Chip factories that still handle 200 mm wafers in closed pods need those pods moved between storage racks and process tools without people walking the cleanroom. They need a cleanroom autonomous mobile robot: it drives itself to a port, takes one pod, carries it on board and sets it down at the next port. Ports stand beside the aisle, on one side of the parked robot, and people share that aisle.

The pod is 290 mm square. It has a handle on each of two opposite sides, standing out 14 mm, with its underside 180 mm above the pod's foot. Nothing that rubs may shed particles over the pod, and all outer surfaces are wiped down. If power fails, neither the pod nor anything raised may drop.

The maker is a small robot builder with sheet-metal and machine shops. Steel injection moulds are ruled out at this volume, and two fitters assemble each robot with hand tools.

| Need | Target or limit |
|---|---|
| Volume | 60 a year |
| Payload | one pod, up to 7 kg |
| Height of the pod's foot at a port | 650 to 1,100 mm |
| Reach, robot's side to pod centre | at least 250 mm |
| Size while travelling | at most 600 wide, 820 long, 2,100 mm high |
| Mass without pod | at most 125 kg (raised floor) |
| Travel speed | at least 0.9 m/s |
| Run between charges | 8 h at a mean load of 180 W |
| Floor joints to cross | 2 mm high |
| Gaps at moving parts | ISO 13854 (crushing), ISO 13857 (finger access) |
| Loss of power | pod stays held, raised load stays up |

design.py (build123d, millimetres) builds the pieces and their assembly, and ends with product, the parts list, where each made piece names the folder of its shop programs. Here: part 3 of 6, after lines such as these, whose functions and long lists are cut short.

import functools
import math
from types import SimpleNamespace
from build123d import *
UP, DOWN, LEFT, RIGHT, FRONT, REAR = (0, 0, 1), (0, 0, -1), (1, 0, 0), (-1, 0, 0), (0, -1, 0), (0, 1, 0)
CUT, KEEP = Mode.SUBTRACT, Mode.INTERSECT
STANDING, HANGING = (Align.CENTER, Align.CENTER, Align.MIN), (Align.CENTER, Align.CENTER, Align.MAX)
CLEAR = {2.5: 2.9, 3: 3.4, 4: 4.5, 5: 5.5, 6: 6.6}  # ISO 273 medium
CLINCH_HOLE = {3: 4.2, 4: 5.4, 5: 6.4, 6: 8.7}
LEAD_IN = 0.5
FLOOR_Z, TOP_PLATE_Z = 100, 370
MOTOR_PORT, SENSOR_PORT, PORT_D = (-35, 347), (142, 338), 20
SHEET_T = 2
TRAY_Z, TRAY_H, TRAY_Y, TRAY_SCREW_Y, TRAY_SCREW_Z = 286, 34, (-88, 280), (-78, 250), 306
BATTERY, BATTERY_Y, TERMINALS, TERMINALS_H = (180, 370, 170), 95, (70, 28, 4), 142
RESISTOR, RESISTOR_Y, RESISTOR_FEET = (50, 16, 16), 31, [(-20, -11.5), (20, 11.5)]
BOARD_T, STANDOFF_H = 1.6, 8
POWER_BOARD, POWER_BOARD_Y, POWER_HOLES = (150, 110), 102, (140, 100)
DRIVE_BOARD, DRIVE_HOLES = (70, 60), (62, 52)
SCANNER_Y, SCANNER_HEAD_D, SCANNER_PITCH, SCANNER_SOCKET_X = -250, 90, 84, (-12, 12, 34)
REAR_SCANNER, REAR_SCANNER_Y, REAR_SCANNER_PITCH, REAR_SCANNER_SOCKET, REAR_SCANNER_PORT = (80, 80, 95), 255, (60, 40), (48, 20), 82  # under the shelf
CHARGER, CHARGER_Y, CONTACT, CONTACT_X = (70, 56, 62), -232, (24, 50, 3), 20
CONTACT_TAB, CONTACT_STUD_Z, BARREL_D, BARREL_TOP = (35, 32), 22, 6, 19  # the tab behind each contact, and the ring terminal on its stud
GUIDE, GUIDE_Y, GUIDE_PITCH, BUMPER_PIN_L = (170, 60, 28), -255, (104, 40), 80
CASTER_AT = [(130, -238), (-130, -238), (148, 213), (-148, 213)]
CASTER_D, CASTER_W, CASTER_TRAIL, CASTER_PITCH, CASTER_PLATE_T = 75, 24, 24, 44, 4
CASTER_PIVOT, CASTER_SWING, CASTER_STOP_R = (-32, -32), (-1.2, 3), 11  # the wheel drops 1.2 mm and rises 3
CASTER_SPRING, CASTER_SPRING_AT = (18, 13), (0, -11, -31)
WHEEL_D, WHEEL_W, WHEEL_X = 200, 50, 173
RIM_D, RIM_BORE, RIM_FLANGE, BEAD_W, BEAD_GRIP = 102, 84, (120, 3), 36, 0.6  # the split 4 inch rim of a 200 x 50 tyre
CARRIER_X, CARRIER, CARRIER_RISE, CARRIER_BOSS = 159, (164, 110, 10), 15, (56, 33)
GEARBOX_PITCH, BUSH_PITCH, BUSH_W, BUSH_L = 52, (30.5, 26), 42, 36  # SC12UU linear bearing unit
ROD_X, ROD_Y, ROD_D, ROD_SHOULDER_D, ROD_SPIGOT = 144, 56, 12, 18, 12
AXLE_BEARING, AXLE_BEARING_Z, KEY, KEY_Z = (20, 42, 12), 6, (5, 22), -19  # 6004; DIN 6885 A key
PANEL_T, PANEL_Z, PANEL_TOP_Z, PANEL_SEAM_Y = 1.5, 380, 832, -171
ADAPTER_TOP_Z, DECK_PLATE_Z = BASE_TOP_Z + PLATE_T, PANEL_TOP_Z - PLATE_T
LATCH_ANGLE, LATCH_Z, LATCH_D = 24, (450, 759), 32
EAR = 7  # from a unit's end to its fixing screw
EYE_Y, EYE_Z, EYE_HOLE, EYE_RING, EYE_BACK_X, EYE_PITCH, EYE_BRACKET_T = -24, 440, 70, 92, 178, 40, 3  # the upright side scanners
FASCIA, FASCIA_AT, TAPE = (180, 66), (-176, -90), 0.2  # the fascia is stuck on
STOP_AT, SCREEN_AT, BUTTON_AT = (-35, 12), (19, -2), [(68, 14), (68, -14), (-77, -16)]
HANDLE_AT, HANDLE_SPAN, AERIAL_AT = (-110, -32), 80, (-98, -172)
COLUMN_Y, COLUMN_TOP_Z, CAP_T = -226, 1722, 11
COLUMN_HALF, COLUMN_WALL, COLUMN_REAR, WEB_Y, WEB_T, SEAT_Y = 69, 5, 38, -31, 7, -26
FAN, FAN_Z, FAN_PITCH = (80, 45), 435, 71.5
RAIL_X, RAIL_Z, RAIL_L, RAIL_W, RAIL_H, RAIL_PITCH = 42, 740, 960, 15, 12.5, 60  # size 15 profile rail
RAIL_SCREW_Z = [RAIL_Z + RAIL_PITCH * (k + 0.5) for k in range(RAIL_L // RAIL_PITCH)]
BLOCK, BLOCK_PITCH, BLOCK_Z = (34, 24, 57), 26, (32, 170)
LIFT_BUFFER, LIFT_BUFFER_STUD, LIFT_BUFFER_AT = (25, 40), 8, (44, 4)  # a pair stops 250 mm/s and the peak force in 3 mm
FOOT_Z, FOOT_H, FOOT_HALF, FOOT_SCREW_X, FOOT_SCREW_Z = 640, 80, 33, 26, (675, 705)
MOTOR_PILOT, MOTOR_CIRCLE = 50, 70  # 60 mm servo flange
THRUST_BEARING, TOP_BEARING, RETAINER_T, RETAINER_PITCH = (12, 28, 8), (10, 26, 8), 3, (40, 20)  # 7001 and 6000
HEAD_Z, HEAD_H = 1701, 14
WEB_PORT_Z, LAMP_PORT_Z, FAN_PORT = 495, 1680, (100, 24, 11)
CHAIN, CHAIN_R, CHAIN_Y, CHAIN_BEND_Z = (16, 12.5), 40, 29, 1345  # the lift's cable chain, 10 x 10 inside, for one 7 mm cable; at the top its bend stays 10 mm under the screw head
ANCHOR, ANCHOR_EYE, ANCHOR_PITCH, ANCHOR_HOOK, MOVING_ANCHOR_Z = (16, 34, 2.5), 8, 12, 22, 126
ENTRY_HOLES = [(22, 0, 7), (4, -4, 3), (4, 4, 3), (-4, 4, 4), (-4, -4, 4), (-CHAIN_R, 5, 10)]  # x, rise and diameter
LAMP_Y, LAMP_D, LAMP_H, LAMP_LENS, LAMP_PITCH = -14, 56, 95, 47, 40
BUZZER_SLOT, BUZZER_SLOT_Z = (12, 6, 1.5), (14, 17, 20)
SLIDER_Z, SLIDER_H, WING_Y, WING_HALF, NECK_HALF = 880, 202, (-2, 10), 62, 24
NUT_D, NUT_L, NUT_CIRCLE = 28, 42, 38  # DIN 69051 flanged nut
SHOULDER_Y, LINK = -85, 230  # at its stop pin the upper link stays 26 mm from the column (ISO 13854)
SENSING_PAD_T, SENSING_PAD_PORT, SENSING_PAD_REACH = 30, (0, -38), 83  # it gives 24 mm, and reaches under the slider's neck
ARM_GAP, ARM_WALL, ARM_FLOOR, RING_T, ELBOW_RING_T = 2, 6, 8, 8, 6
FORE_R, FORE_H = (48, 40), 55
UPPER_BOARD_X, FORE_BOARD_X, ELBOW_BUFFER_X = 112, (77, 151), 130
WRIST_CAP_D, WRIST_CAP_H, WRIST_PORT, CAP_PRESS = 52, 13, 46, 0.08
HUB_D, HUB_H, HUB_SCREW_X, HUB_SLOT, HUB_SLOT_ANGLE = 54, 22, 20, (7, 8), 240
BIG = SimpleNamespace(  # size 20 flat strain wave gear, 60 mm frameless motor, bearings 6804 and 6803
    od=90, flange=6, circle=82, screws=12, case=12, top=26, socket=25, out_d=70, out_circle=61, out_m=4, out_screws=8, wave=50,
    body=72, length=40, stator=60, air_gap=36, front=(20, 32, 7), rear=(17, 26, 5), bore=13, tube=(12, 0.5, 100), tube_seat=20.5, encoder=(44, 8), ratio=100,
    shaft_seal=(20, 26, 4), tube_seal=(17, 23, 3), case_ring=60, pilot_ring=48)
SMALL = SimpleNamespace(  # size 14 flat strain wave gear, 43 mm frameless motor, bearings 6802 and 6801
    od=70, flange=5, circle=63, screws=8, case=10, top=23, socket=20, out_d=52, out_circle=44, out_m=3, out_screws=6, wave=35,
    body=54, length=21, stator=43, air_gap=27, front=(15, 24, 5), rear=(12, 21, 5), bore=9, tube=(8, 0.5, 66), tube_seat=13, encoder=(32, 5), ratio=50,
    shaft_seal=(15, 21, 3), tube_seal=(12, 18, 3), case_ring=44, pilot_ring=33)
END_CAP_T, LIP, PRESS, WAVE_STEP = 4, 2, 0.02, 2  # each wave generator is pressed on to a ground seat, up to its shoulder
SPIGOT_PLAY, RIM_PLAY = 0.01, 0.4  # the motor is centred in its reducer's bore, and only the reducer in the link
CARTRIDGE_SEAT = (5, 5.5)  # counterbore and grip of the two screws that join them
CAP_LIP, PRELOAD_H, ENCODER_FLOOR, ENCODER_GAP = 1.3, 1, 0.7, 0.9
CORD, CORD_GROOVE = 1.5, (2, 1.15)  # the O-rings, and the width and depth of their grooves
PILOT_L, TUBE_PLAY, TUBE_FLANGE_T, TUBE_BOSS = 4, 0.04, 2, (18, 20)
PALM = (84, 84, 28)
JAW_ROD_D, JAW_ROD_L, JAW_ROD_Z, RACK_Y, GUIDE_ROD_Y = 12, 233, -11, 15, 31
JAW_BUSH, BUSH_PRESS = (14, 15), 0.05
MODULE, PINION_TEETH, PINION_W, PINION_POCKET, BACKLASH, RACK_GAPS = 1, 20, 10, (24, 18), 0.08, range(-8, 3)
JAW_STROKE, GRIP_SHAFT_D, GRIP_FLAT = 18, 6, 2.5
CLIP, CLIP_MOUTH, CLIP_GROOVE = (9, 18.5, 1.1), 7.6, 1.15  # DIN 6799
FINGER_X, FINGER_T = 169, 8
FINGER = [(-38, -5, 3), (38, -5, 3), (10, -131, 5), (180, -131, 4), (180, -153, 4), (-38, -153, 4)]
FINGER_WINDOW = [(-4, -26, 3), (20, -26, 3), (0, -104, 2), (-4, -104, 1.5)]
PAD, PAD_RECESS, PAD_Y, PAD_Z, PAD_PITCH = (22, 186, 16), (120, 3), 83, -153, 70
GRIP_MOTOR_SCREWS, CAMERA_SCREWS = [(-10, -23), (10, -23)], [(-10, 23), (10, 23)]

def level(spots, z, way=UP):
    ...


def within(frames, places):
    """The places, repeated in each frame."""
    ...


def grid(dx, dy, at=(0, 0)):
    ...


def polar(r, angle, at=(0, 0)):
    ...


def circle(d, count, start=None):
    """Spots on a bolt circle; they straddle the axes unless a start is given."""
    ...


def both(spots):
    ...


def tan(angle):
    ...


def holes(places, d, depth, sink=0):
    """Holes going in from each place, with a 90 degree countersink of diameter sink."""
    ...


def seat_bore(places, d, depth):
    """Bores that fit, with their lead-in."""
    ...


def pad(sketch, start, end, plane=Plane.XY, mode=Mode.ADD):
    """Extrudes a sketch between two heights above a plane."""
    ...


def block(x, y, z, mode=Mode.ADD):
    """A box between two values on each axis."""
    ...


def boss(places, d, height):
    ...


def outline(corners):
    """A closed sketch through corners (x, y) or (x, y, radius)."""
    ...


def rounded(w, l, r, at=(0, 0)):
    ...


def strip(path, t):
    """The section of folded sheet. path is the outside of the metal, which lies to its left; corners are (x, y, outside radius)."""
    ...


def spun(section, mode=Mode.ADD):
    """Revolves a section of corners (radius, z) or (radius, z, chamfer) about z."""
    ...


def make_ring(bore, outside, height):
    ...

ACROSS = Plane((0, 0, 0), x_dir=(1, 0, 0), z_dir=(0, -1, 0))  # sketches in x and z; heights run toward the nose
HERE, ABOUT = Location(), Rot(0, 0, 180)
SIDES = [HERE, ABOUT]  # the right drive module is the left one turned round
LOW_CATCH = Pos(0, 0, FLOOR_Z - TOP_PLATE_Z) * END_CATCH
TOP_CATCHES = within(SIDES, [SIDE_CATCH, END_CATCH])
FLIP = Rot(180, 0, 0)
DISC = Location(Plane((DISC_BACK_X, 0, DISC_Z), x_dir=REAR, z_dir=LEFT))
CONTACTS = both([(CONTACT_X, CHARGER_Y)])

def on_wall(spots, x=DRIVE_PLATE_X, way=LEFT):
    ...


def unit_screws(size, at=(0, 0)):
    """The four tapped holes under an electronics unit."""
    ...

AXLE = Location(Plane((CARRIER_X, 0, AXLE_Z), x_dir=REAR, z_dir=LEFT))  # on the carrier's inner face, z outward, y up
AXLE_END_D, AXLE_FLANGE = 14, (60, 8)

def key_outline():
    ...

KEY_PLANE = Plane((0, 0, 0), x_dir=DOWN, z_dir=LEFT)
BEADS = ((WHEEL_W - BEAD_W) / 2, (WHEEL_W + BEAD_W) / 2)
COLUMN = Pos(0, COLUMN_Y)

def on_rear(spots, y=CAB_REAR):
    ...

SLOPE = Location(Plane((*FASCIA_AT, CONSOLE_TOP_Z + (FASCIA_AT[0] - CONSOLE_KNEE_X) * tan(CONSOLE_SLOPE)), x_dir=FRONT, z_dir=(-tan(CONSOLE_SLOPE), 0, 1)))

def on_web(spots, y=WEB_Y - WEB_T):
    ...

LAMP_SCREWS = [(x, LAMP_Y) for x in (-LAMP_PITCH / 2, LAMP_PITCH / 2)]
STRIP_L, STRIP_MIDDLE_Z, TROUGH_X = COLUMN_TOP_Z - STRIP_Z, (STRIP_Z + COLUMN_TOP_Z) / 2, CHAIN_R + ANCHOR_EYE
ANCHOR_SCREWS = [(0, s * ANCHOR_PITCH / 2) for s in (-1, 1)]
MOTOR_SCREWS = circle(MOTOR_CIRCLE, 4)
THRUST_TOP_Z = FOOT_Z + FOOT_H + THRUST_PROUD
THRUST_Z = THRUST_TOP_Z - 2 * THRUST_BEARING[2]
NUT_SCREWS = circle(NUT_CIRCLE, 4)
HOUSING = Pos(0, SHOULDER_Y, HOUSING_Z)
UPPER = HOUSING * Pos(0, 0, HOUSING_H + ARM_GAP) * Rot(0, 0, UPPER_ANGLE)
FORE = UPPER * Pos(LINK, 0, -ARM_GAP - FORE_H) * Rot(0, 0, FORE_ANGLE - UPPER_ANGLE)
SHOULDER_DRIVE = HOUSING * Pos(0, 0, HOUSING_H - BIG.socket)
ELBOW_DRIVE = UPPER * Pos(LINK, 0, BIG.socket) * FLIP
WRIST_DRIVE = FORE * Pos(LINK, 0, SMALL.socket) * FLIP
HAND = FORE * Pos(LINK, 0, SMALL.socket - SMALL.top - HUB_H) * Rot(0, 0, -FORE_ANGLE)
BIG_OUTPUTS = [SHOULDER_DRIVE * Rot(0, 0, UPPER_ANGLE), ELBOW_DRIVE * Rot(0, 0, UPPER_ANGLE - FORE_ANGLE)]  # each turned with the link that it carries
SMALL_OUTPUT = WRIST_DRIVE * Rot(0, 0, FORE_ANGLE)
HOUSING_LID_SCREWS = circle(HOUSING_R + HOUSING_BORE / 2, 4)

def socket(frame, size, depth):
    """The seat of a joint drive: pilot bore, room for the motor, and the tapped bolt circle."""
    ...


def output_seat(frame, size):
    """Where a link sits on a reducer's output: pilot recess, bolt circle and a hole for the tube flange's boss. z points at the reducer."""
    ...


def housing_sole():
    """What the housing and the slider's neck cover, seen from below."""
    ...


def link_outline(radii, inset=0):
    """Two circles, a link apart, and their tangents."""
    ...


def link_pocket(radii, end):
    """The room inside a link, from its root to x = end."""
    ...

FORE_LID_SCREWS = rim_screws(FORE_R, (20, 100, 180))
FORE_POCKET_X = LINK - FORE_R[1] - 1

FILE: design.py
FORE_POSTS = [spot for x in FORE_BOARD_X for spot in grid(*DRIVE_HOLES, (x, 0))]


def wrist_slot():
    """The cables' way from the boards to the wrist motor."""
    return rounded(40, 14, 6, (FORE_POCKET_X + 5, 0))


def make_forearm():
    roof = FORE_H - ARM_FLOOR
    with BuildPart() as part:
        pad(link_outline(FORE_R), 0, FORE_H)
        pad(link_pocket(FORE_R, FORE_POCKET_X), 0, roof, mode=CUT)
        output_seat(Pos(0, 0, FORE_H), BIG)
        socket(FORE.inverse() * WRIST_DRIVE, SMALL, FORE_H - SMALL.socket - 4)
        pad(wrist_slot(), 0, FORE_H - 4, mode=CUT)
        seat_bore([Pos(LINK, 0, FORE_H)], WRIST_PORT, 4)
        holes(level(FORE_LID_SCREWS, 0, DOWN), 3, 9)
    return part.part


def make_forearm_lid():
    with BuildPart() as part:
        pad(link_outline(FORE_R), 0, SHEET_T)
        block((LINK - 22, 2 * LINK), (-LINK, LINK), (0, SHEET_T), CUT)
        holes([Pos(LINK, 0, SHEET_T)], SMALL.od, SHEET_T)
        holes(level(FORE_LID_SCREWS, SHEET_T), CLEAR[3], SHEET_T)
        holes(level(FORE_POSTS, SHEET_T), CLINCH_HOLE[3], SHEET_T)
    return part.part


def make_wrist_cap():
    r, spigot = WRIST_CAP_D / 2, (WRIST_PORT + CAP_PRESS) / 2
    with BuildPart() as part:
        spun([(0, WRIST_CAP_H - 1.5), (spigot - 1.5, WRIST_CAP_H - 1.5), (spigot - 1.5, -3.5), (spigot, -3.5, LEAD_IN), (spigot, 0), (r, 0), (r, WRIST_CAP_H, 3), (0, WRIST_CAP_H)])
    return part.part


# Joint drives

def front_bearing_z(size):
    return size.flange - LIP - size.front[2]


def rear_bearing_z(size):
    return -size.length - END_CAP_T + CAP_LIP + PRELOAD_H


def rotor_end_z(size):
    return -size.length - END_CAP_T - size.encoder[1] + ENCODER_FLOOR + ENCODER_GAP


def wave_z(size):
    return size.flange + 5, size.top - 5


def cap_screws(size):
    return circle((size.body + size.stator) / 2, 4)


def encoder_screws(size):
    return circle(size.encoder[0] + 6, 2, 90)


def cartridge_screws(size):
    return circle(size.circle, 2, 0)


def spigot_d(size):
    return size.wave + 1 - SPIGOT_PLAY


def lead_hole(size):
    return size.stator / 2 - 4, 0


def motor_housing(size):
    seat, bore, low = (size.front[1] - 0.01) / 2, size.stator / 2, -size.length  # the seat is M7
    rim, seal, throat, high = (size.od - RIM_PLAY) / 2, size.shaft_seal[1] / 2, size.front[0] / 2 + 1.25, size.flange + size.shaft_seal[2]
    spigot = spigot_d(size) / 2
    with BuildPart() as part:
        spun([(bore, low, LEAD_IN), (size.body / 2, low, LEAD_IN), (size.body / 2, 0), (rim, 0, LEAD_IN), (rim, size.flange), (spigot, size.flange), (spigot, high, LEAD_IN),
              (seal, high, LEAD_IN), (seal, size.flange), (throat, size.flange), (throat, size.flange - 1), (seat - 2, size.flange - 1),
              (seat - 2, size.flange - LIP), (seat, size.flange - LIP), (seat, front_bearing_z(size), LEAD_IN), (bore, front_bearing_z(size))])
        holes(level(circle(size.circle, size.screws), size.flange), CLEAR[3], size.flange)
        holes(level(cartridge_screws(size), size.flange), 2.5, size.flange)
        holes(level(cap_screws(size), low, DOWN), 2.5, 8)
    return part.part


def motor_cap(size):
    seat, spigot, face = size.rear[1] / 2, size.stator / 2 - 0.02, -size.length
    low, high = face - END_CAP_T, face + 3
    with BuildPart() as part:
        spun([(seat - 2, low), (size.body / 2, low, LEAD_IN), (size.body / 2, face), (spigot, face), (spigot, high, LEAD_IN), (seat, high, LEAD_IN), (seat, low + CAP_LIP), (seat - 2, low + CAP_LIP)])
        holes(level(cap_screws(size), low, DOWN), CLEAR[2.5], END_CAP_T)
        holes(level(encoder_screws(size), low, DOWN), 2.5, high - low)
        holes(level([lead_hole(size)], low, DOWN), 4.5, high - low)
    return part.part


def rotor_shaft(size):
    """Beyond the wave generator it runs on into a second seal, which keeps the grease out of its bore."""
    front, rear, bore, wave, nose = size.front[0] / 2, size.rear[0] / 2, size.bore / 2, (size.front[0] - WAVE_STEP) / 2, size.tube_seal[0] / 2
    low, high, (first, last) = rotor_end_z(size), size.top - 0.5, wave_z(size)
    step, shoulder = rear_bearing_z(size) + size.rear[2], front_bearing_z(size)
    with BuildPart() as part:
        spun([(bore, low), (rear, low, LEAD_IN), (rear, step), (rear + 1.25, step), (rear + 1.25, step + 1.5), (front + 1.25, step + 1.5, LEAD_IN),
              (front + 1.25, shoulder), (front, shoulder), (front, first, 0.3), (wave, first), (wave, last, 0.3), (nose, last), (nose, high, LEAD_IN), (bore, high)])
    return part.part


def sealed_pilot(size):
    """The section that closes a reducer's output: the cable tube's seat, the seal's seat, and the pilot with its O-ring. Heights are from the output's face, into it."""
    tube, clear, seal, r = (size.tube[0] + TUBE_PLAY) / 2, size.tube_seal[0] / 2 + 0.5, size.tube_seal[1] / 2, (size.wave + 1) / 2
    floor, root, (near, far) = PILOT_L - size.tube_seal[2], r - CORD_GROOVE[1], ((PILOT_L + s * CORD_GROOVE[0]) / 2 for s in (-1, 1))
    return [(size.tube[0] / 2 - size.tube[1], -size.tube_seat), (tube, -size.tube_seat), (tube, -0.5, 0.3), (clear, -0.5), (clear, floor), (seal, floor), (seal, PILOT_L, 0.3),
            (r - 0.02, PILOT_L, 0.3), (r - 0.02, far), (root, far), (root, near), (r - 0.02, near), (r - 0.02, 0)]


def make_tube_flange():
    """Clamped between a reducer's output and the link, it holds the cable tube true to the rotor; z points at the reducer."""
    r, boss_r, end = BIG.out_d / 2 - 0.02, TUBE_BOSS[0] / 2, -TUBE_FLANGE_T - TUBE_BOSS[1]
    section = sealed_pilot(BIG)
    with BuildPart() as part:
        spun([*section, (r, 0, 0.3), (r, -TUBE_FLANGE_T, 0.3), (boss_r, -TUBE_FLANGE_T), (boss_r, end, LEAD_IN), (section[0][0], end, 1)])
        holes(level(circle(BIG.out_circle, BIG.out_screws), 0), CLEAR[BIG.out_m], TUBE_FLANGE_T)
    return part.part


def cable_tube(size):
    d, wall, length = size.tube
    return make_ring(d - 2 * wall, d, length)


def make_motor_housing():
    return motor_housing(BIG)


def make_motor_cap():
    return motor_cap(BIG)


def make_rotor_shaft():
    return rotor_shaft(BIG)


def make_cable_tube():
    return cable_tube(BIG)


def make_wrist_motor_housing():
    return motor_housing(SMALL)


def make_wrist_motor_cap():
    return motor_cap(SMALL)


def make_wrist_rotor_shaft():
    return rotor_shaft(SMALL)


def make_wrist_cable_tube():
    return cable_tube(SMALL)


# Gripper

HUB_SCREWS = both([(HUB_SCREW_X, 0)])
HUB_COUNTERBORE = 9
PITCH_R = MODULE * PINION_TEETH / 2
JAW_ROD_HOLES = [(y, JAW_ROD_Z) for y in (-GUIDE_ROD_Y, -RACK_Y, RACK_Y, GUIDE_ROD_Y)]
PAD_SCREWS = [(PAD_Y + k * PAD_PITCH, PAD_Z + PAD[2] / 2) for k in (-1, 0, 1)]
CLIP_Z = (PALM[0] / 2 - FINGER_X, -PALM[0] / 2 - FINGER_X - JAW_STROKE - CLIP[2])


def make_wrist_hub():
    """Between the wrist reducer's output and the gripper; the hand's cable leaves by the slot in its underside."""
    lower, section = PINION_POCKET[0] / 2 - 0.02, [(r, HUB_H + rise, *edge) for r, rise, *edge in sealed_pilot(SMALL)]
    with BuildPart() as part:
        spun([*section, (HUB_D / 2, HUB_H, LEAD_IN), (HUB_D / 2, 0, LEAD_IN), (lower, 0), (lower, -2, LEAD_IN), (section[0][0], -2)])
        holes(level(circle(SMALL.out_circle, SMALL.out_screws), 0, DOWN), 6.2, HUB_COUNTERBORE)
        holes(level(circle(SMALL.out_circle, SMALL.out_screws), 0, DOWN), CLEAR[3], HUB_H)
        holes(level(HUB_SCREWS, 0, DOWN), 4, 11)
        pad(Rot(0, 0, HUB_SLOT_ANGLE) * rounded(HUB_D, HUB_SLOT[0], 0, (HUB_D / 2, 0)), -2, HUB_SLOT[1], mode=CUT)
    return part.part


def make_gripper_body():
    w, l, h = PALM
    with BuildPart() as part:
        pad(rounded(w, l, 2), -h, 0)
        holes(on_wall(JAW_ROD_HOLES, w / 2), JAW_BUSH[0], w)
        seat_bore([HERE], *PINION_POCKET)
        holes([HERE], 9, h)
        holes(level(HUB_SCREWS, 0), CLEAR[4], h)
        holes(level(GRIP_MOTOR_SCREWS + CAMERA_SCREWS, -h, DOWN), 3, 9)
    return part.part


def flatted(d, flat):
    """A shaft's section with one flat, so far from the axis."""
    with BuildSketch() as sketch:
        Circle(d / 2)
        with Locations((flat, 0)):
            Rectangle(d, d, align=(Align.MIN, Align.CENTER), mode=CUT)
    return sketch.sketch


def make_pinion():
    base, root, tip = PITCH_R * math.cos(math.radians(20)), PITCH_R - 1.25 * MODULE, PITCH_R + MODULE
    involute = lambda r: math.degrees(math.sqrt(max(r / base, 1) ** 2 - 1) - math.acos(min(base / r, 1)))
    half = lambda r: 90 / PINION_TEETH - math.degrees(BACKLASH / 2 / PITCH_R) + involute(PITCH_R) - involute(r)
    with BuildPart() as part:
        with BuildSketch():
            with BuildLine():
                for k in range(PINION_TEETH):
                    middle, step = 360 * k / PINION_TEETH, 360 / PINION_TEETH
                    for s in (1, -1):
                        Line(polar(root, middle + s * half(root)), polar(base, middle + s * half(base)))
                        ThreePointArc(*(polar(r, middle + s * half(r)) for r in (base, PITCH_R, tip)))
                    Line(polar(tip, middle - half(tip)), polar(tip, middle + half(tip)))
                    Line(polar(root, middle + half(root)), polar(root, middle + step - half(root)))
            make_face()
        extrude(amount=PINION_W)
        pad(flatted(GRIP_SHAFT_D, GRIP_FLAT), 0, PINION_W, mode=CUT)
    return part.part

def jaw_bar():
    """Along z; the finger sits on its end at z = 0."""
    Cylinder(JAW_ROD_D / 2, JAW_ROD_L, align=HANGING)
    holes([HERE], 5, 16)


def make_jaw_rod():
    """Its two clips meet the body at the ends of the stroke."""
    with BuildPart() as part:
        jaw_bar()
        for z in CLIP_Z:
            with Locations((0, 0, z + CLIP[2] / 2)):
                Cylinder(JAW_ROD_D / 2, CLIP_GROOVE, mode=CUT)
                Cylinder(CLIP[0] / 2, CLIP_GROOVE)
    return part.part


def make_jaw_rack():
    """A jaw rod with teeth toward -x."""
    pitch_x = PITCH_R - RACK_Y
    gap = lambda rise: math.pi * MODULE / 4 + BACKLASH / 2 + rise * tan(20)
    with BuildPart() as part:
        jaw_bar()
        for k in RACK_GAPS:
            z = k * math.pi * MODULE - FINGER_X
            pad(outline([(pitch_x - rise, z + s * gap(rise)) for s, rise in ((1, 1.5 * MODULE), (1, -1.25 * MODULE), (-1, -1.25 * MODULE), (-1, 1.5 * MODULE))]), -JAW_ROD_D, JAW_ROD_D, ACROSS, CUT)
    return part.part


def make_finger():
    """Drawn in y and z, as it hangs; its four holes suit either side."""
    with BuildPart() as part:
        pad(outline(FINGER), 0, FINGER_T)
        pad(outline(FINGER_WINDOW), 0, FINGER_T, mode=CUT)
        holes(level(JAW_ROD_HOLES, FINGER_T), CLEAR[5], FINGER_T)
        holes(level(PAD_SCREWS, FINGER_T), CLEAR[4], FINGER_T)
    return part.part


def make_finger_pad():
    """The pod's side handle settles between its two raised ends; x = 0 on the finger."""
    w, l, h = PAD
    with BuildPart() as part:
        block((-w, 0), (-l / 2, l / 2), (0, h))
        block((-w, 0), (-PAD_RECESS[0] / 2, PAD_RECESS[0] / 2), (h - PAD_RECESS[1], h), CUT)
        holes(on_wall([(y - PAD_Y, z - PAD_Z) for y, z in PAD_SCREWS], 0), 4, 16)
    return part.part


# ---------------------------------------------------------------- standard parts

CAP_HEAD = {2.5: (4.5, 2), 3: (5.5, 2.5), 4: (7, 3), 5: (8.5, 4), 6: (10, 5)}  # ISO 4762: head, key
BUTTON_HEAD = {3: (5.7, 1.65, 2), 4: (7.6, 2.2, 2.5), 5: (9.5, 2.75, 3), 6: (10.5, 3.3, 4)}  # ISO 7380: head, height, key
CLINCH_BODY = {3: (6.3, 1.5), 4: (7.9, 2), 5: (8.7, 2), 6: (11, 4)}
COARSE = {2.5: 0.45, 3: 0.5, 4: 0.7, 5: 0.8, 6: 1, 8: 1.25}


def hexagon(across_flats, start, end, mode=Mode.ADD):
    pad(outline(circle(across_flats / math.cos(math.pi / 6), 6, 0)), start, end, mode=mode)


@functools.cache
def make_screw(name):
    standard, size = name.split()
    m, length = map(float, size.lstrip("M").split("x"))
    shank = [(0, -length), (m / 2, -length, 0.1 * m)]
    with BuildPart() as part:
        if standard == "ISO4762":
            d, key = CAP_HEAD[m]
            spun([*shank, (m / 2, 0), (d / 2, 0), (d / 2, m, 0.1 * m), (0, m)])
            hexagon(key, 0.45 * m, m, CUT)
        elif standard == "ISO10642":
            spun([*shank, (m / 2, -0.62 * m), (1.12 * m, 0), (0, 0)])
            hexagon(BUTTON_HEAD[m][2], -0.45 * m, 0, CUT)
        else:
            d, h, key = BUTTON_HEAD[round(m)]
            spun([*shank, (m / 2, 0), (d / 2, 0), (d / 2, 0.15 * h), (0.43 * d, 0.5 * h), (0.25 * d, h), (0, h)])
            hexagon(key, 0.3 * h, h, CUT)
    return part.part


def make_nut(m, across_flats, height, collar=0):
    """The collar holds a nylon insert."""
    with BuildPart() as part:
        hexagon(across_flats, 0, height)
        boss([HERE], 0.9 * across_flats, height + collar)
        holes([Pos(0, 0, height + collar)], m, height + collar)
    return part.part


def make_turned(section):
    with BuildPart() as part:
        spun(section)
    return part.part


def make_clinch_nut(m):
    (d, h), shank = CLINCH_BODY[m], CLINCH_HOLE[m] / 2
    return make_turned([(m / 2, -0.9), (shank, -0.9), (shank, 0), (d / 2, 0), (d / 2, h), (m / 2, h)])


def make_insert():
    return make_turned([(3, -10), (3.5, -10), (3.5, 0), (3, 0)])


def make_grommet(t, d=PORT_D):
    """For a cable port in a sheet that lies under z = 0."""
    r = d / 2
    return make_turned([(r - 2.5, 1.5, 0.7), (r + 1.5, 1.5, 0.7), (r + 1.5, 0), (r, 0), (r, -t), (r + 1, -t), (r - 0.5, -t - 1.5), (r - 2.5, -t - 1.5, 0.7)])


def make_window_grommet(w, l, r, t):
    """For an oblong port in a sheet that lies under z = 0."""
    grown = lambda by: rounded(w + 2 * by, l + 2 * by, r + by)
    with BuildPart() as part:
        pad(grown(1.5), 0, 1.5)
        pad(grown(0), -t, 0)
        extrude(Plane.XY.offset(-t) * grown(1), 1.5, dir=DOWN, taper=45)
        pad(grown(-1.5), -t - 1.5, 1.5, mode=CUT)
    return part.part


def make_cable_entry():
    """A grommet whose web closes round each lead, so that the fan draws its air through the two slots alone."""
    with BuildPart() as part:
        add(make_window_grommet(*FAN_PORT, SHEET_T))
        pad(rounded(*FAN_PORT), -SHEET_T, 0)
        for x, rise, d in ENTRY_HOLES:
            holes([Pos(-x, rise)], d + 0.2, SHEET_T)
    return part.part


def make_o_ring(bore):
    with BuildPart() as part:
        Torus((bore + CORD) / 2, CORD / 2)
    return part.part


def make_clip():
    """Its mouth opens toward +x."""
    with BuildPart() as part:
        add(make_ring(*CLIP))
        block((0, CLIP[1]), (-CLIP_MOUTH / 2, CLIP_MOUTH / 2), (0, CLIP[2]), CUT)
    return part.part


def make_ring_terminal():
    """Its barrel points to +y."""
    with BuildPart() as part:
        Cylinder(5, 1, align=STANDING)
        block((-2, 2), (0, 10), (0, 1))
        boss(on_web([(0, BARREL_D / 2)], BARREL_TOP), BARREL_D, BARREL_TOP - 8)
        holes([Pos(0, 0, 1)], 5.3, 1)
    return part.part


def make_inner_ring(size):
    bore, outside, width = size
    return make_ring(bore, bore + 0.32 * (outside - bore), width)


def make_outer_ring(size):
    bore, outside, width = size
    return make_ring(bore + 0.32 * (outside - bore) + 0.5, outside, width)


def make_spacer(m, across_flats, length, stud=0):
    """A hexagon spacer, tapped at the top; below it has a stud or a second tapped hole."""
    with BuildPart() as part:
        hexagon(across_flats, 0, length)
        holes([Pos(0, 0, length)], m, min(2.4 * m, length - 1))
        if stud:
            Cylinder(m / 2, stud, align=HANGING)
        else:
            holes([FLIP], m, 2.4 * m)
    return part.part


def make_key():
    with BuildPart() as part:
        pad(key_outline(), AXLE_END_D / 2 - 3, AXLE_END_D / 2 - 3 + KEY[0], KEY_PLANE)
    return part.part


def make_axle_nut():
    """KM4, with its four slots."""
    with BuildPart() as part:
        spun([(10, 0), (16, 0), (16, 4), (13, 6), (10, 6)])
        with PolarLocations(16, 4):
            Box(4, 4, 12, mode=CUT)
    return part.part


def make_tapping_screw(length=9.5):
    with BuildPart() as part:
        spun([(0, -length), (0.3, -length), (1.45, 2.3 - length), (1.45, 0), (2.75, 0), (2.75, 1.4), (1.8, 2.4), (0, 2.4)])
    return part.part


def make_shoulder_screw():
    """ISO 7379, 8 mm, M6; z = 0 at the shoulder."""
    top = BUMPER_PIN_L + 5.5
    with BuildPart() as part:
        spun([(0, -9.5), (3, -9.5, 0.6), (3, 0), (4, 0), (4, BUMPER_PIN_L), (6.5, BUMPER_PIN_L), (6.5, top, 0.5), (0, top)])
        hexagon(4, top - 3.5, top, CUT)
    return part.part


# ---------------------------------------------------------------- bought units of the base

def make_tyre():
    seat, flange, r, (first, last) = (RIM_D - BEAD_GRIP) / 2, RIM_FLANGE[0] / 2 + 1, WHEEL_D / 2, BEADS
    with BuildPart() as part:
        revolve(Plane.XZ * outline([(seat, first), (flange, first), (flange + 9, 0, 15), (r, 0, 14), (r, WHEEL_W, 14), (flange + 9, WHEEL_W, 15), (flange, last), (seat, last)]), Axis.Z)
    return part.part


GEAR_MOTOR_TOP = 185


def make_gear_motor():
    """Right-angle gearbox with the motor, brake and encoder standing on it; z = 0 on the wheel carrier."""
    upright = lambda y: [Location(Plane((0, y, -26), z_dir=REAR))]
    with BuildPart() as part:
        pad(rounded(64, 78, 5, (0, 7)), -52, 0)
        boss([HERE], AXLE_BEARING[1] - 0.04, AXLE_BEARING_Z - 0.1)
        boss(upright(46), 50, 104)
        boss(upright(150), 46, GEAR_MOTOR_TOP - 156)
        boss(upright(GEAR_MOTOR_TOP - 6), 16, 6)
        holes([Pos(0, 0, AXLE_BEARING_Z)], 35, AXLE_BEARING_Z)
        holes([HERE], 28.1, 44)
        holes(level(grid(GEARBOX_PITCH, GEARBOX_PITCH), 0), 5, 12)
    return part.part


def make_gearbox_sleeve():
    """The gearbox's hollow output shaft, with its keyway."""
    with BuildPart() as part:
        spun([(AXLE_END_D / 2, -43.8), (14, -43.8), (14, -0.5), (AXLE_END_D / 2, -0.5, LEAD_IN)])
        block((0, AXLE_END_D / 2 + 2.3), (-KEY[0] / 2, KEY[0] / 2), (-44, 0), CUT)
    return part.part


def make_linear_bush():
    """SC12UU; z = 0 on the wheel carrier."""
    with BuildPart() as part:
        block((-BUSH_W / 2, BUSH_W / 2), (-BUSH_L / 2, BUSH_L / 2), (-28, 0))
        holes(on_rear([(0, ROD_X - CARRIER_X)], BUSH_L / 2), ROD_D + 0.02, BUSH_L)
        holes(level(grid(*BUSH_PITCH), 0), 5, 12)
    return part.part


def make_caster_plate():
    """z = 0 under the floor plate."""
    with BuildPart() as part:
        pad(rounded(60, 60, 7), -CASTER_PLATE_T, 0)
        Cylinder(22, 10, align=HANGING)
        holes([HERE], 12.1, 10)
        holes([HERE], 20, 3.1)
        holes(level(grid(CASTER_PITCH, CASTER_PITCH), 0), CLEAR[6], CASTER_PLATE_T)
    return part.part


CASTER_HUB = (0, CASTER_TRAIL, CASTER_D / 2 - FLOOR_Z)


def make_caster_fork():
    """The swivel's head, with the lug that the arm hangs on; the arm's stop pin plays in the lug's upper hole."""
    (y, z), (drop, rise) = CASTER_PIVOT, (CASTER_STOP_R * math.radians(angle) for angle in CASTER_SWING)
    with BuildPart() as part:
        spun([(0, -18), (23, -18), (23, -10.05), (6, -10.05), (6, -3.05), (9, -3.05), (9, -1), (0, -1)])
        pad(outline([(0, -11), (y - 7, -11, 6), (y - 7, z - 7, 6), (y + 7, z - 7, 6), (y + 7, -18), (0, -18)]), -12.9, 12.9, Plane.YZ)
        holes(on_wall([(y, z)], 13), 6.06, 26)
        holes(on_wall([(y - (drop + rise) / 2, z + CASTER_STOP_R)], 13), 4 + rise - drop, 26)
    return part.part


def make_caster_arm():
    """Two cheeks with the pivot pin, the stop pin, the axle, and the bridge that bears on the spring."""
    (y, z), (_, hub_y, hub_z), (_, seat_y, seat_z), r = CASTER_PIVOT, CASTER_HUB, CASTER_SPRING_AT, CASTER_SPRING[0] / 2
    cheek = outline([(y - 6, z + CASTER_STOP_R + 5, 4), (y + 6, z + CASTER_STOP_R + 5, 3), (y + 12, z + 8), (8, z + 6, 10), (hub_y + 13, hub_z - 9, 7), (hub_y - 10, hub_z - 9, 7), (y - 6, z - 7, 6)])
    with BuildPart() as part:
        for s in (1, -1):
            pad(cheek, s * 14.5 - 1.5, s * 14.5 + 1.5, Plane.YZ)
        block((-13, 13), (seat_y - r, seat_y + r), (seat_z - 3, seat_z))
        for at, d in (((y, z), 6), ((y, z + CASTER_STOP_R), 4), ((hub_y, hub_z), 8)):
            boss(on_wall([at], -17), d, 34)
    return part.part


def make_caster_wheel():
    with BuildPart() as part:
        revolve(Plane.XZ * outline([(4.03, -12.9), (10, -12.9), (10, -CASTER_W / 2), (CASTER_D / 2, -CASTER_W / 2, 7), (CASTER_D / 2, CASTER_W / 2, 7), (10, CASTER_W / 2), (10, 12.9), (4.03, 12.9)]), Axis.Z)
    return part.part


def make_battery():
    (w, l, h), (across, high, proud) = BATTERY, TERMINALS
    with BuildPart() as part:
        pad(rounded(w, l, 8), 0, h)
        pad(rounded(across, high, 3, (0, TERMINALS_H)), -l / 2 - proud, -l / 2, ACROSS)
    return part.part


def make_core_unit(size):
    """A finned electronics case with a row of sockets on top and four tapped holes below."""
    w, l, h = size
    with BuildPart() as part:
        pad(rounded(w, l, 3), 0, h)
        with Locations((0, 10, h)):
            with GridLocations(10, 1, int(w // 10) - 1, 1):
                Box(5, l - 30, 5, align=HANGING, mode=CUT)
        block((5 - w / 2, w / 2 - 5), (4 - l / 2, 16 - l / 2), (h, h + 6))
        holes(level(unit_screws(size), 0, DOWN), 4, 9)
    return part.part


def make_resistor():
    w, l, h = RESISTOR
    with BuildPart() as part:
        pad(rounded(w, l, 1), 0, h)
        for x, y in RESISTOR_FEET:
            pad(rounded(9, 9, 2, (x, y - math.copysign(1, y))), 0, 2)
        holes(level(RESISTOR_FEET, 2), CLEAR[3], 2)
    return part.part


def make_safety_scanner():
    """Head down; z = 0 on the slot's roof."""
    with BuildPart() as part:
        pad(rounded(102, 104, 10), 0, 100)
        boss(on_rear([(x, 85) for x in SCANNER_SOCKET_X], 52), 14, 8)
        spun([(0, -41), (SCANNER_HEAD_D / 2 - 7, -41, 2), (SCANNER_HEAD_D / 2, -4), (SCANNER_HEAD_D / 2, 0), (0, 0)])
        holes(level(grid(SCANNER_PITCH, SCANNER_PITCH), 0, DOWN), 4, 9)
    return part.part


def make_rear_scanner():
    """Head up; z = 0 on the top plate."""
    (w, l, h), (socket_x, socket_z), neck = REAR_SCANNER, REAR_SCANNER_SOCKET, 55
    with BuildPart() as part:
        pad(rounded(w, l, 10), 0, neck)
        spun([(0, neck), (w / 2 - 8, neck), (w / 2 - 2, h - 6), (w / 2 - 2, h, 2), (0, h)])
        boss(on_wall([(0, socket_z)], w / 2), 14, socket_x - w / 2)
        holes(level(grid(*REAR_SCANNER_PITCH), 0, DOWN), 4, 10)
    return part.part


def make_proximity_switch(depth):
    """An M8 barrel, screwed in to set its gap; z = 0 under its lock nut."""
    with BuildPart() as part:
        Cylinder(4, depth, align=HANGING)
        hexagon(11, 0, 3)
        Cylinder(3.8, 12, align=STANDING)
    return part.part


# ---------------------------------------------------------------- bought units of the cabinet and the column

def make_cabinet_unit(size):
    """An upright electronics case on a foot with two ears."""
    w, l, h = size
    with BuildPart() as part:
        pad(rounded(w, l, 3), 0, h)
        pad(rounded(24, l + 4 * EAR, 3), 0, 2)
        with Locations((0, 0, h)):
            with GridLocations(1, 22, 1, int(l // 22)):
                Box(12, 16, 6, align=STANDING)
        holes(level([(0, s * (l / 2 + EAR)) for s in (1, -1)], 2), CLEAR[4], 2)
    return part.part


def make_side_scanner():
    """z = 0 on its bracket."""
    with BuildPart() as part:
        pad(rounded(60, 60, 6), 0, 40)
        spun([(0, 40), (33, 40), (33, 56), (27, 72), (0, 72)])
        holes(level([(x, 0) for x in (-EYE_PITCH / 2, EYE_PITCH / 2)], 0, DOWN), 4, 9)
    return part.part


def make_side_scanner_cap():
    return make_turned([(0, 72), (28, 72), (27, 84, 3), (0, 84)])


def make_latch():
    with BuildPart() as part:
        spun([(0, -20), (3, -20, 0.6), (3, 0), (LATCH_D / 2, 0), (LATCH_D / 2, 3.5, 1.5), (0, 3.5)])
        holes([Pos(0, 0, 3.5)], 18, 0.6)
        block((-7, 7), (-1, 1), (1, 3.5), CUT)
    return part.part


def make_stop_button():
    return make_turned([(0, -42), (11, -42), (11, 0), (15, 0), (15, 6), (10, 8), (10, 13), (14.5, 13, 1), (14.5, 25, 4), (0, 26)])


def make_panel_part(d, height, depth=22):
    """A button, sensor or socket with an M16 barrel for a panel."""
    return make_turned([(0, -depth), (8, -depth), (8, 0), (d / 2, 0), (d / 2, height, 1), (0, height)])


def make_screen():
    with BuildPart() as part:
        pad(rounded(66, 48, 3), 0, 4)
        pad(rounded(58, 40, 1), 3.5, 4, mode=CUT)
        Cylinder(8, 16, align=HANGING)
    return part.part


def make_handle():
    half = HANDLE_SPAN / 2
    with BuildPart() as part:
        pad(strip([(half + 5, 0), (half + 5, 37, 14), (-half - 5, 37, 14), (-half - 5, 0)], 10), -5, 5, Plane.YZ)
        holes(level([(0, -half), (0, half)], 0, DOWN), 4, 12)
    return part.part


def make_aerial():
    return make_turned([(0, -12), (3, -12), (3, 0), (6, 0), (6, 26), (5, 28), (4.5, 111, 2), (0, 111)])


def make_service_socket():
    with BuildPart() as part:
        pad(rounded(28, 24, 3), 0, 42)
        Cylinder(8, 14, align=HANGING)
    return part.part


def make_pendant_plug():
    return make_turned([(0, 46), (14, 46), (14, 70), (12, 72), (12, 108, 3), (0, 108)])


def make_indicator():
    """A button or lamp for an 8 mm hole."""
    return make_turned([(0, -9), (4, -9), (4, 0), (5.5, 0), (5.5, 2, 1), (0, 2)])


def make_lamp_body():
    with BuildPart() as part:
        spun([(0, 0), (LAMP_D / 2, 0), (LAMP_D / 2, 22), (LAMP_D / 2 - 1, 23), (LAMP_D / 2, 24), (LAMP_D / 2, LAMP_H), (0, LAMP_H)])
        holes(level([(x, 0) for x, _ in LAMP_SCREWS], 0, DOWN), 4, 12)
        with Locations(*((0, -LAMP_D / 2, z) for z in BUZZER_SLOT_Z)):
            Box(*BUZZER_SLOT, mode=CUT)
    return part.part


def make_lamp_lens():
    return make_turned([(0, LAMP_H), (LAMP_D / 2 - 0.5, LAMP_H), (LAMP_D / 2 - 0.5, LAMP_H + LAMP_LENS - 8), (0, LAMP_H + LAMP_LENS - 8)])


def make_lamp_top():
    return make_turned([(0, LAMP_H + LAMP_LENS - 8), (LAMP_D / 2, LAMP_H + LAMP_LENS - 8), (LAMP_D / 2, LAMP_H + LAMP_LENS, 2), (0, LAMP_H + LAMP_LENS)])


def make_fan():
    w, h = FAN
    with BuildPart() as part:
        pad(rounded(w, w, 4), 0, h)
        holes([FLIP], w - 6, 28)
        boss([Pos(0, 0, 4)], 34, 24)
        holes(level(grid(FAN_PITCH, FAN_PITCH), 0, DOWN), 4, 9)
    return part.part


def make_lift_buffer():
    d, h = LIFT_BUFFER
    return make_turned([(0, -LIFT_BUFFER_STUD), (3, -LIFT_BUFFER_STUD, 0.6), (3, 0), (d / 2, 0), (d / 2, h, 1.5), (0, h)])


def make_chain_anchor():
    """Its eye grips the cable, and the chain hooks on to its end at +y."""
    w, l, t = ANCHOR
    with BuildPart() as part:
        pad(rounded(w, l, 2, (0, ANCHOR_HOOK - l / 2)), 0, t)
        block((-w / 2, w / 2), (ANCHOR_HOOK - 10, ANCHOR_HOOK), (0, ANCHOR_EYE + CHAIN[1] / 2))
        holes(on_rear([(0, ANCHOR_EYE)], ANCHOR_HOOK), 7.4, 10)
        holes(level(ANCHOR_SCREWS, t), CLEAR[3], t)
    return part.part


def rail_section(gap):
    """The rail with its two raceways, grown by a gap; y = 0 on its seat."""
    half = RAIL_W / 2 + gap
    left = [(half, 0), (half, 4), (half - 2, 6), (half - 2, 7.5), (half, 9.5), (half, RAIL_H + gap)]
    return outline([*left, *((-x, y) for x, y in left[::-1])])


RAIL_GRIP = 8


def make_rail():
    with BuildPart() as part:
        pad(rail_section(0), 0, RAIL_L)
        spots = on_rear([(0, z - RAIL_Z) for z in RAIL_SCREW_Z], RAIL_H)
        holes(spots, CLEAR[4], RAIL_H)
        holes(spots, 7.5, RAIL_H - RAIL_GRIP)
    return part.part


def make_rail_block():
    w, h, l = BLOCK
    with BuildPart() as part:
        block((-w / 2, w / 2), (4.5, h), (-l / 2, l / 2))
        pad(rail_section(0.03), -l, l, mode=CUT)
        holes(on_rear(grid(BLOCK_PITCH, BLOCK_PITCH), h), 4, 6)
    return part.part


TOP_BEARING_Z = HEAD_Z + (HEAD_H - TOP_BEARING[2]) / 2


def make_ball_screw():
    journal = (TOP_BEARING[0] + 0.01) / 2  # k5
    return make_turned([(0, THRUST_Z - 29), (5, THRUST_Z - 29, LEAD_IN), (5, THRUST_Z - 12), (6, THRUST_Z - 12, LEAD_IN), (6, THRUST_TOP_Z), (8, THRUST_TOP_Z),
                        (8, TOP_BEARING_Z, 0.6), (journal, TOP_BEARING_Z), (journal, HEAD_Z + HEAD_H, LEAD_IN), (0, HEAD_Z + HEAD_H)])


def make_ball_nut():
    """z = 0 on the face of its flange."""
    with BuildPart() as part:
        spun([(8.03, -10), (24, -10), (24, 0), (NUT_D / 2 - 0.02, 0), (NUT_D / 2 - 0.02, NUT_L - 10, LEAD_IN), (8.03, NUT_L - 10)])
        block((-24, 24), (-20, 20), (-10, NUT_L), KEEP)
        holes(level(NUT_SCREWS, 0), CLEAR[5], 10)
    return part.part


def make_lock_nut():
    with BuildPart() as part:
        hexagon(17, -9, -1)
        Cylinder(8.2, 1, align=HANGING)
        holes([HERE], 12, 9)
    return part.part


COUPLING_SCREWS = on_rear([(10.5, 6), (10.5, 31)], 4)


def make_coupling():
    """Each hub is slit, and drawn shut by its screw."""
    with BuildPart() as part:
        spun([(7, 0), (15, 0), (15, 12), (12, 13), (12, 24), (15, 25), (15, 37), (5, 37), (5, 20), (7, 20)])
        for z in (0, 25):
            block((0, 15), (-0.5, 0.5), (z, z + 12), CUT)
        holes([at * Pos(0, 0, 12) for at in COUPLING_SCREWS], 6, 12)
        holes(COUPLING_SCREWS, CLEAR[3], 4)
        holes(COUPLING_SCREWS, 3, 20)
    return part.part


def make_lift_motor():
    """z = 0 on its flange."""
    with BuildPart() as part:
        pad(rounded(60, 60, 4), -120, 0)
        for x, y in grid(50, 50):
            block((x - 6, x + 6), (y - 6, y + 6), (-120, -8), CUT)
        boss([HERE], MOTOR_PILOT - 0.04, 3)
        holes([Pos(0, 0, 3)], 14.1, 60)
        holes(level(MOTOR_SCREWS, 0), CLEAR[5], 8)
    return part.part


def make_lift_motor_shaft():
    return make_turned([(0, -56.9), (7, -56.9), (7, 30, LEAD_IN), (0, 30)])


# ---------------------------------------------------------------- bought units of the arm

def make_reducer_case(size):
    """Flexspline and the outer ring of the crossed-roller bearing, with its lip seal and the groove for its O-ring."""
    f, bore, hub = size.flange, size.out_d / 2 + 0.05, (size.wave + 1) / 2
    ring, (width, depth) = size.case_ring / 2 - 0.25, CORD_GROOVE
    with BuildPart() as part:
        spun([(hub, f), (ring, f), (ring, f + depth), (ring + width, f + depth), (ring + width, f), (size.od / 2 - 0.02, f), (size.od / 2 - 0.02, f + size.case), (bore + 2.5, f + size.case), (bore + 2.5, size.top - 4), (bore, size.top - 4),
              (bore, f + 9.55), (bore + 1.5, f + 8), (bore, f + 6.45), (bore, f + 3), (hub, f + 3)])
        holes(level(circle(size.circle, size.screws), f + size.case), CLEAR[3], size.case)
        holes(level(cartridge_screws(size), f + size.case), CLEAR[2.5], size.case)
        holes(level(cartridge_screws(size), f + size.case), CARTRIDGE_SEAT[0], size.case - CARTRIDGE_SEAT[1])
    return part.part


def make_reducer_output(size):
    """Circular spline and the inner ring of the crossed-roller bearing."""
    f, r, bore = size.flange, size.out_d / 2 - 0.02, (size.wave + 1) / 2
    with BuildPart() as part:
        spun([(bore, f + 4), (r, f + 4), (r, f + 6.5), (r + 1.5, f + 8), (r, f + 9.5), (r, size.top, 0.3), (bore, size.top, LEAD_IN)])
        holes(level(circle(size.out_circle, size.out_screws), size.top), size.out_m, 12)
    return part.part


def make_wave_generator(size):
    bore, (low, high) = (size.front[0] - WAVE_STEP - PRESS) / 2, wave_z(size)
    return make_turned([(bore, low, 0.3), (size.wave / 2, low), (size.wave / 2, high, LEAD_IN), (bore, high)])


def make_preload_spring(size):
    """Three waves between the motor cap's lip and the rear bearing's outer ring, drawn 0.3 higher than it sits."""
    r, t = size.rear[1] / 2 - 1.1, 0.25
    rise = lambda angle: t / 2 + (PRELOAD_H + 0.3 - t) * (1 - math.cos(math.radians(3 * angle))) / 2
    with BuildPart() as part:
        for start in range(0, 360, 120):
            loft([Plane((*polar(r, angle), rise(angle)), x_dir=(*polar(1, angle), 0), z_dir=(*polar(1, angle + 90), 0)) * rounded(1.7, t, 0) for angle in range(start, start + 121, 15)], ruled=True)
    return part.part


def make_stator(size):
    """Laminations with the end turns of the winding on both faces."""
    low, high, bore, r = 4 - size.length, front_bearing_z(size) - 1, size.air_gap / 2, size.stator / 2 - 0.02
    return make_turned([(bore, low + 2.5), (bore + 1, low), (r - 2, low), (r - 2, low + 2.5), (r, low + 2.5), (r, high - 2.5), (r - 2, high - 2.5), (r - 2, high), (bore + 1, high), (bore, high - 2.5)])


def make_rotor(size):
    low, high, bore = 6.5 - size.length, front_bearing_z(size) - 3.5, size.front[0] / 2 + 1.27
    return make_turned([(bore, low), (size.air_gap / 2 - 0.5, low), (size.air_gap / 2 - 0.5, high), (bore, high)])


def make_encoder_head(size):
    (d, h), top = size.encoder, -size.length - END_CAP_T
    with BuildPart() as part:
        spun([(size.tube[0] / 2 + 1, top - h), (d / 2, top - h), (d / 2, top), (d / 2 - 3, top), (d / 2 - 3, top - h + ENCODER_FLOOR), (size.tube[0] / 2 + 1, top - h + ENCODER_FLOOR)])
        for x, y in encoder_screws(size):
            pad(rounded(7, 8, 2, (x, y - math.copysign(1, y))), top - 2, top)
        holes(level(encoder_screws(size), top), CLEAR[2.5], 2)
    return part.part


def make_encoder_ring(size):
    top, bore = -size.length - END_CAP_T, size.rear[0] / 2 + 0.02
    return make_turned([(bore, rotor_end_z(size)), (size.encoder[0] / 2 - 4, rotor_end_z(size)), (size.encoder[0] / 2 - 4, top - 1), (bore, top - 1)])


GRIP_MOTOR_H, CAMERA_H = 18, 14
GRIP_SOCKET_X, GRIP_SOCKET_Y, CAMERA_SOCKET, SOCKET_Z = (-8, 0), -51, (-17, 30), -8  # JST SH: the leads' small plugs pass the wrist's tube


def make_sensing_pad():
    """Stuck under the housing's lid, z = 0; a hand under it opens the stop circuit."""
    with BuildPart() as part:
        pad(housing_sole(), -SENSING_PAD_T, 0)
        fillet(part.edges().group_by(Axis.Z)[0], 3)
        holes(level(HOUSING_LID_SCREWS, 0), 7, SENSING_PAD_T)
        boss(level([SENSING_PAD_PORT], 0), 7, 5)
    return part.part


def make_grip_motor():
    """z = 0 under the gripper body."""
    with BuildPart() as part:
        pad(rounded(30, 62, 4, (0, -17)), -GRIP_MOTOR_H, 0)
        for x in GRIP_SOCKET_X:
            pad(rounded(6, 4, 0, (x, GRIP_SOCKET_Y + 2)), SOCKET_Z - 2, SOCKET_Z + 2)
        holes([HERE], 6.1, 12)
        holes(level(GRIP_MOTOR_SCREWS, 0), CLEAR[3], GRIP_MOTOR_H)
    return part.part


def make_grip_shaft():
    """The pinion sits on its flat, against the flat's end."""
    d, seat = GRIP_SHAFT_D - 0.04, PALM[2] + JAW_ROD_Z - PINION_W / 2
    with BuildPart() as part:
        boss([Pos(0, 0, -11.9)], d, seat + 11.9)
        pad(flatted(d, GRIP_FLAT - 0.02), seat, seat + PINION_W)
    return part.part


def make_camera():
    with BuildPart() as part:
        pad(rounded(28, 24, 2, (0, 30)), -CAMERA_H, 0)
        pad(rounded(4, 6, 0, (CAMERA_SOCKET[0] + 2, CAMERA_SOCKET[1])), SOCKET_Z - 2, SOCKET_Z + 2)
        boss(on_rear([(0, -CAMERA_H / 2)], 42), 11, 6)
        holes(level(CAMERA_SCREWS, 0), CLEAR[3], CAMERA_H)
    return part.part


# ---------------------------------------------------------------- assembly

PLACES, PIECES = {}, {}
WHITE, GREY, COLUMN_GREY, BLACK, ALU, STEEL = "#f0f0ee paint", "#8b9195 paint", "#b0b2b9 paint", "black plastic", "aluminium", "steel"
PLATE, SHEET, PROFILE = "aluminium 6061-T6", "aluminium 5052-H32", "aluminium 6063-T6"


def copies(name, piece, places, entry):
    """The copies of one piece; its places and its entry are kept for the product's lists."""
    PLACES[name], PIECES[name] = places, entry
    return [at * piece for at in places]


def made(name, piece, places, material, finish):
    return copies(name, piece, places, {"folder": name.lower().replace(" ", "_"), "material": material, "finish": finish})


def bought(name, piece, places, sold_as, **facts):
    return copies(name, piece, places, {"bought": sold_as, **facts})


def screws(name, sold_as, places, **facts):
    return bought(name, make_screw(sold_as), places, sold_as, **facts)


def thread(places, d, length, male=False, pitch=None):
    """Threads of a bought unit, going in from each place."""
    return [{"male": male, "d": d, "pitch": pitch or COARSE[d], "from": tuple(at.position), "to": tuple((at * Pos(0, 0, -length)).position)} for at in places]


def lifted(places, by):
    """The places, moved out along their own z."""
    return within(places, [Pos(0, 0, by)])


def turned_over(places):
    return within(places, [FLIP])


BARREL = thread([HERE], 16, 14, True, 1)
GEAR_MOTOR = "brushless gear motor 24 V 200 W, 13 N m after its right-angle gearbox 25:1, with encoder, Hall sensors and a 0.3 N m brake"
LIFT_MOTOR = "servo motor 24 V 200 W 0.64 N m 3000 rpm, safety-rated absolute encoder, brake 1.3 N m"
GRIP_MOTOR = "worm gear motor 24 V 6 W 1.2 N m, self-locking, with an absolute encoder on its output"
BALL_SCREW = "ball screw 16 x 10 with flanged nut"
CASTER = "spring-loaded swivel caster 75 mm, 200 N/mm, conductive tread"
BIG_GEAR, SMALL_GEAR = "strain wave reducer size 20, 100:1, with crossed roller bearing", "strain wave reducer size 14, 50:1, with crossed roller bearing"
BIG_MOTOR, SMALL_MOTOR = "frameless brushless motor 60 mm, 24 V 100 W 0.4 N m", "frameless brushless motor 43 mm, 24 V 30 W 0.1 N m"
BIG_ENCODER, SMALL_ENCODER = "absolute multiturn ring encoder 44 mm", "absolute multiturn ring encoder 32 mm"
SIDE_SCANNER, LAMP, PENDANT = "laser scanner 270 deg, 24 V 4 W", "LED signal lamp 24 V 2 W with buzzer", "pendant socket M16 with its bypass plug"
THRUST = "angular contact ball bearing 7001"

AXLES, DISCS, BIG_DRIVES, SMALL_DRIVES = within(SIDES, [AXLE]), within(SIDES, [DISC]), [SHOULDER_DRIVE, ELBOW_DRIVE], [WRIST_DRIVE]
CASTERS = [Pos(x, y, FLOOR_Z) for x, y in CASTER_AT]
CASTER_PIVOTS = within(CASTERS, [Pos(0, *CASTER_PIVOT)])
CATCHES = [*TOP_CATCHES, LOW_CATCH]
CONTACT_PLACES = [Pos(x, y, FLOOR_Z - CHARGER[2] - CONTACT[2]) for x, y in CONTACTS]
WALL_FACES = lambda spots, x: [at for s in (1, -1) for at in on_wall(spots, s * x, (s, 0, 0))]
TAB_FACES = lambda y: within(CONTACT_PLACES, [BACK_SHEET(CONTACT_TAB[0] + y) * Pos(0, CONTACT_STUD_Z)])
EYE_BRACKETS = [Pos(EYE_BACK_X, EYE_Y, ADAPTER_TOP_Z), Pos(-EYE_BACK_X, EYE_Y, ADAPTER_TOP_Z) * ABOUT]
EYES = within(EYE_BRACKETS, [Location(Plane((0, 0, EYE_Z - ADAPTER_TOP_Z), x_dir=REAR, z_dir=LEFT))])
BACK_SHEET = lambda y: Location(Plane((0, y, 0), x_dir=RIGHT, z_dir=REAR))  # a sheet drawn in x and z, facing the rear
COLUMN_BACK = COLUMN * BACK_SHEET(COLUMN_REAR)
SLIDER, FOOT, CAP = COLUMN * Pos(0, 0, SLIDER_Z), COLUMN * Pos(0, 0, FOOT_Z), COLUMN * Pos(0, 0, COLUMN_TOP_Z)
FASCIA_TOP = SLOPE * Pos(0, 0, TAPE + PANEL_T)
CONTROLS = [FASCIA_TOP * Pos(*at) for at in [*BUTTON_AT, SCREEN_AT]]
BOARD_SEATS = [HOUSING * Pos(0, 0, STANDOFF_H - SHEET_T), UPPER * Pos(UPPER_BOARD_X, 0, ARM_FLOOR + STANDOFF_H), *(FORE * Pos(x, 0, STANDOFF_H - SHEET_T) for x in FORE_BOARD_X)]
POWER_SEAT = Pos(0, POWER_BOARD_Y, TRAY_Z + STANDOFF_H)

JAWS = within([HAND], SIDES)
ROD_END = lambda y: Location(Plane((FINGER_X, y, JAW_ROD_Z), x_dir=REAR, z_dir=LEFT))
FINGER_FACES = lambda spots, x: within([HAND], WALL_FACES(spots, x))
PALM_UNDER = HAND * Pos(0, 0, -PALM[2])
ELBOW_BUFFER = UPPER * Pos(LINK - ELBOW_BUFFER_X, 0) * FLIP
ANCHORS = [frame * Pos(x - ANCHOR_EYE, CHAIN_Y, z) * Plane.YZ.location for frame, x, z in ((COLUMN, -CHAIN_R, STRIP_MIDDLE_Z), (SLIDER, CHAIN_R, MOVING_ANCHOR_Z))]
RODS = [(ROD_X, -ROD_Y), (ROD_X, ROD_Y)]
SPACER = dict(grams=1.5, finish="brass", threads=thread([Pos(0, 0, STANDOFF_H)], 3, 7) + thread([HERE], 3, 6, True))
BIG_FACES, SMALL_FACES = within(BIG_OUTPUTS, [Pos(0, 0, BIG.top) * FLIP]), [SMALL_OUTPUT * Pos(0, 0, SMALL.top) * FLIP]  # on the outputs' faces, z into the reducer
SEAL = dict(grams=2, material="rubber FKM", finish="black rubber")


# ---------------------------------------------------------------- aids for the product's lists

def each(name, *numbers):
    """The names of a piece's copies: those numbered, or all."""
    return [f"{name}-{k}" for k in numbers or range(1, len(PLACES[name]) + 1)]


def every(*names):
    return [copy for name in names for copy in each(name)]


def share(k, *names, of=2):
    """The k-th share, from 0, of each piece's copies: left and right, or shoulder and elbow."""
    return [copy for name in names for copy in each(name)[k * len(PLACES[name]) // of:(k + 1) * len(PLACES[name]) // of]]


def place(copy):
    name, number = copy.rsplit("-", 1)
    return PLACES[name][int(number) - 1]


def point(frame, *at):
    return [round(v, 3) for v in (frame * Pos(*at)).position]


def heading(frame, way=UP):
    return [round(v, 5) for v in (frame * Pos(*way)).position - frame.position]


def put(names, way, travel):
    return [{"put": names, "from": list(way), "travel": travel}]


def axially(names, travel=40, way=UP):
    """Steps that bring each copy in along its own axis."""
    ways = {}
    for copy in names:
        ways.setdefault(tuple(heading(place(copy), way)), []).append(copy)
    return [step for direction, same in ways.items() for step in put(same, direction, travel)]


def group(name, first, *steps):
    """What is built aside on its first copy."""
    return [{"group": name, "steps": [{"put": first}, *sum(steps, [])]}]


def fitted(built, way, travel):
    return [*built, *put(["@" + built[0]["group"]], way, travel)]


def joined(how, names, to):
    """Joins of each copy to its share of the others."""
    return [[copy, to[k * len(to) // len(names)], how] for k, copy in enumerate(names)]


def hinge(name, on, frame, span=None, axis=UP):
    return {"name": name, "type": "hinge", "on": on, "moves": name, "at": point(frame, 0, 0, 0), "axis": list(axis), **({"range": span} if span else {})}


def slide(name, on, frame, span, axis=UP):
    return {**hinge(name, on, frame, span, axis), "type": "slide"}


def cable(d, colour, *legs):
    """Each leg is a body, a frame and corners in that frame; the cable runs straight between the corners and rounds each, by a fourth number if it has one."""
    corners = [(body, Vector(point(frame, *at[:3]))) for body, frame, *spots in legs for at in spots]
    radii = [at[3] if len(at) > 3 else BEND * d for _, _, *spots in legs for at in spots]
    ways = [(b - a).normalized() for (_, a), (_, b) in zip(corners, corners[1:])]
    through = [(*corners[0], ways[0])]
    for (body, at), radius, a, b in zip(corners[1:], radii[1:], ways, ways[1:]):
        run = max(radius * tan(a.get_angle(b) / 2), d / 2)
        through += [(body, at - a * run, a), (body, at + b * run, b)]
    through.append((*corners[-1], ways[-1]))
    return {"d": d, "finish": f"{colour} rubber", "through": [[body, [round(v, 2) for v in at], [round(v, 4) for v in way]] for body, at, way in through]}


def fixed(*spots):
    return "base", HERE, *spots
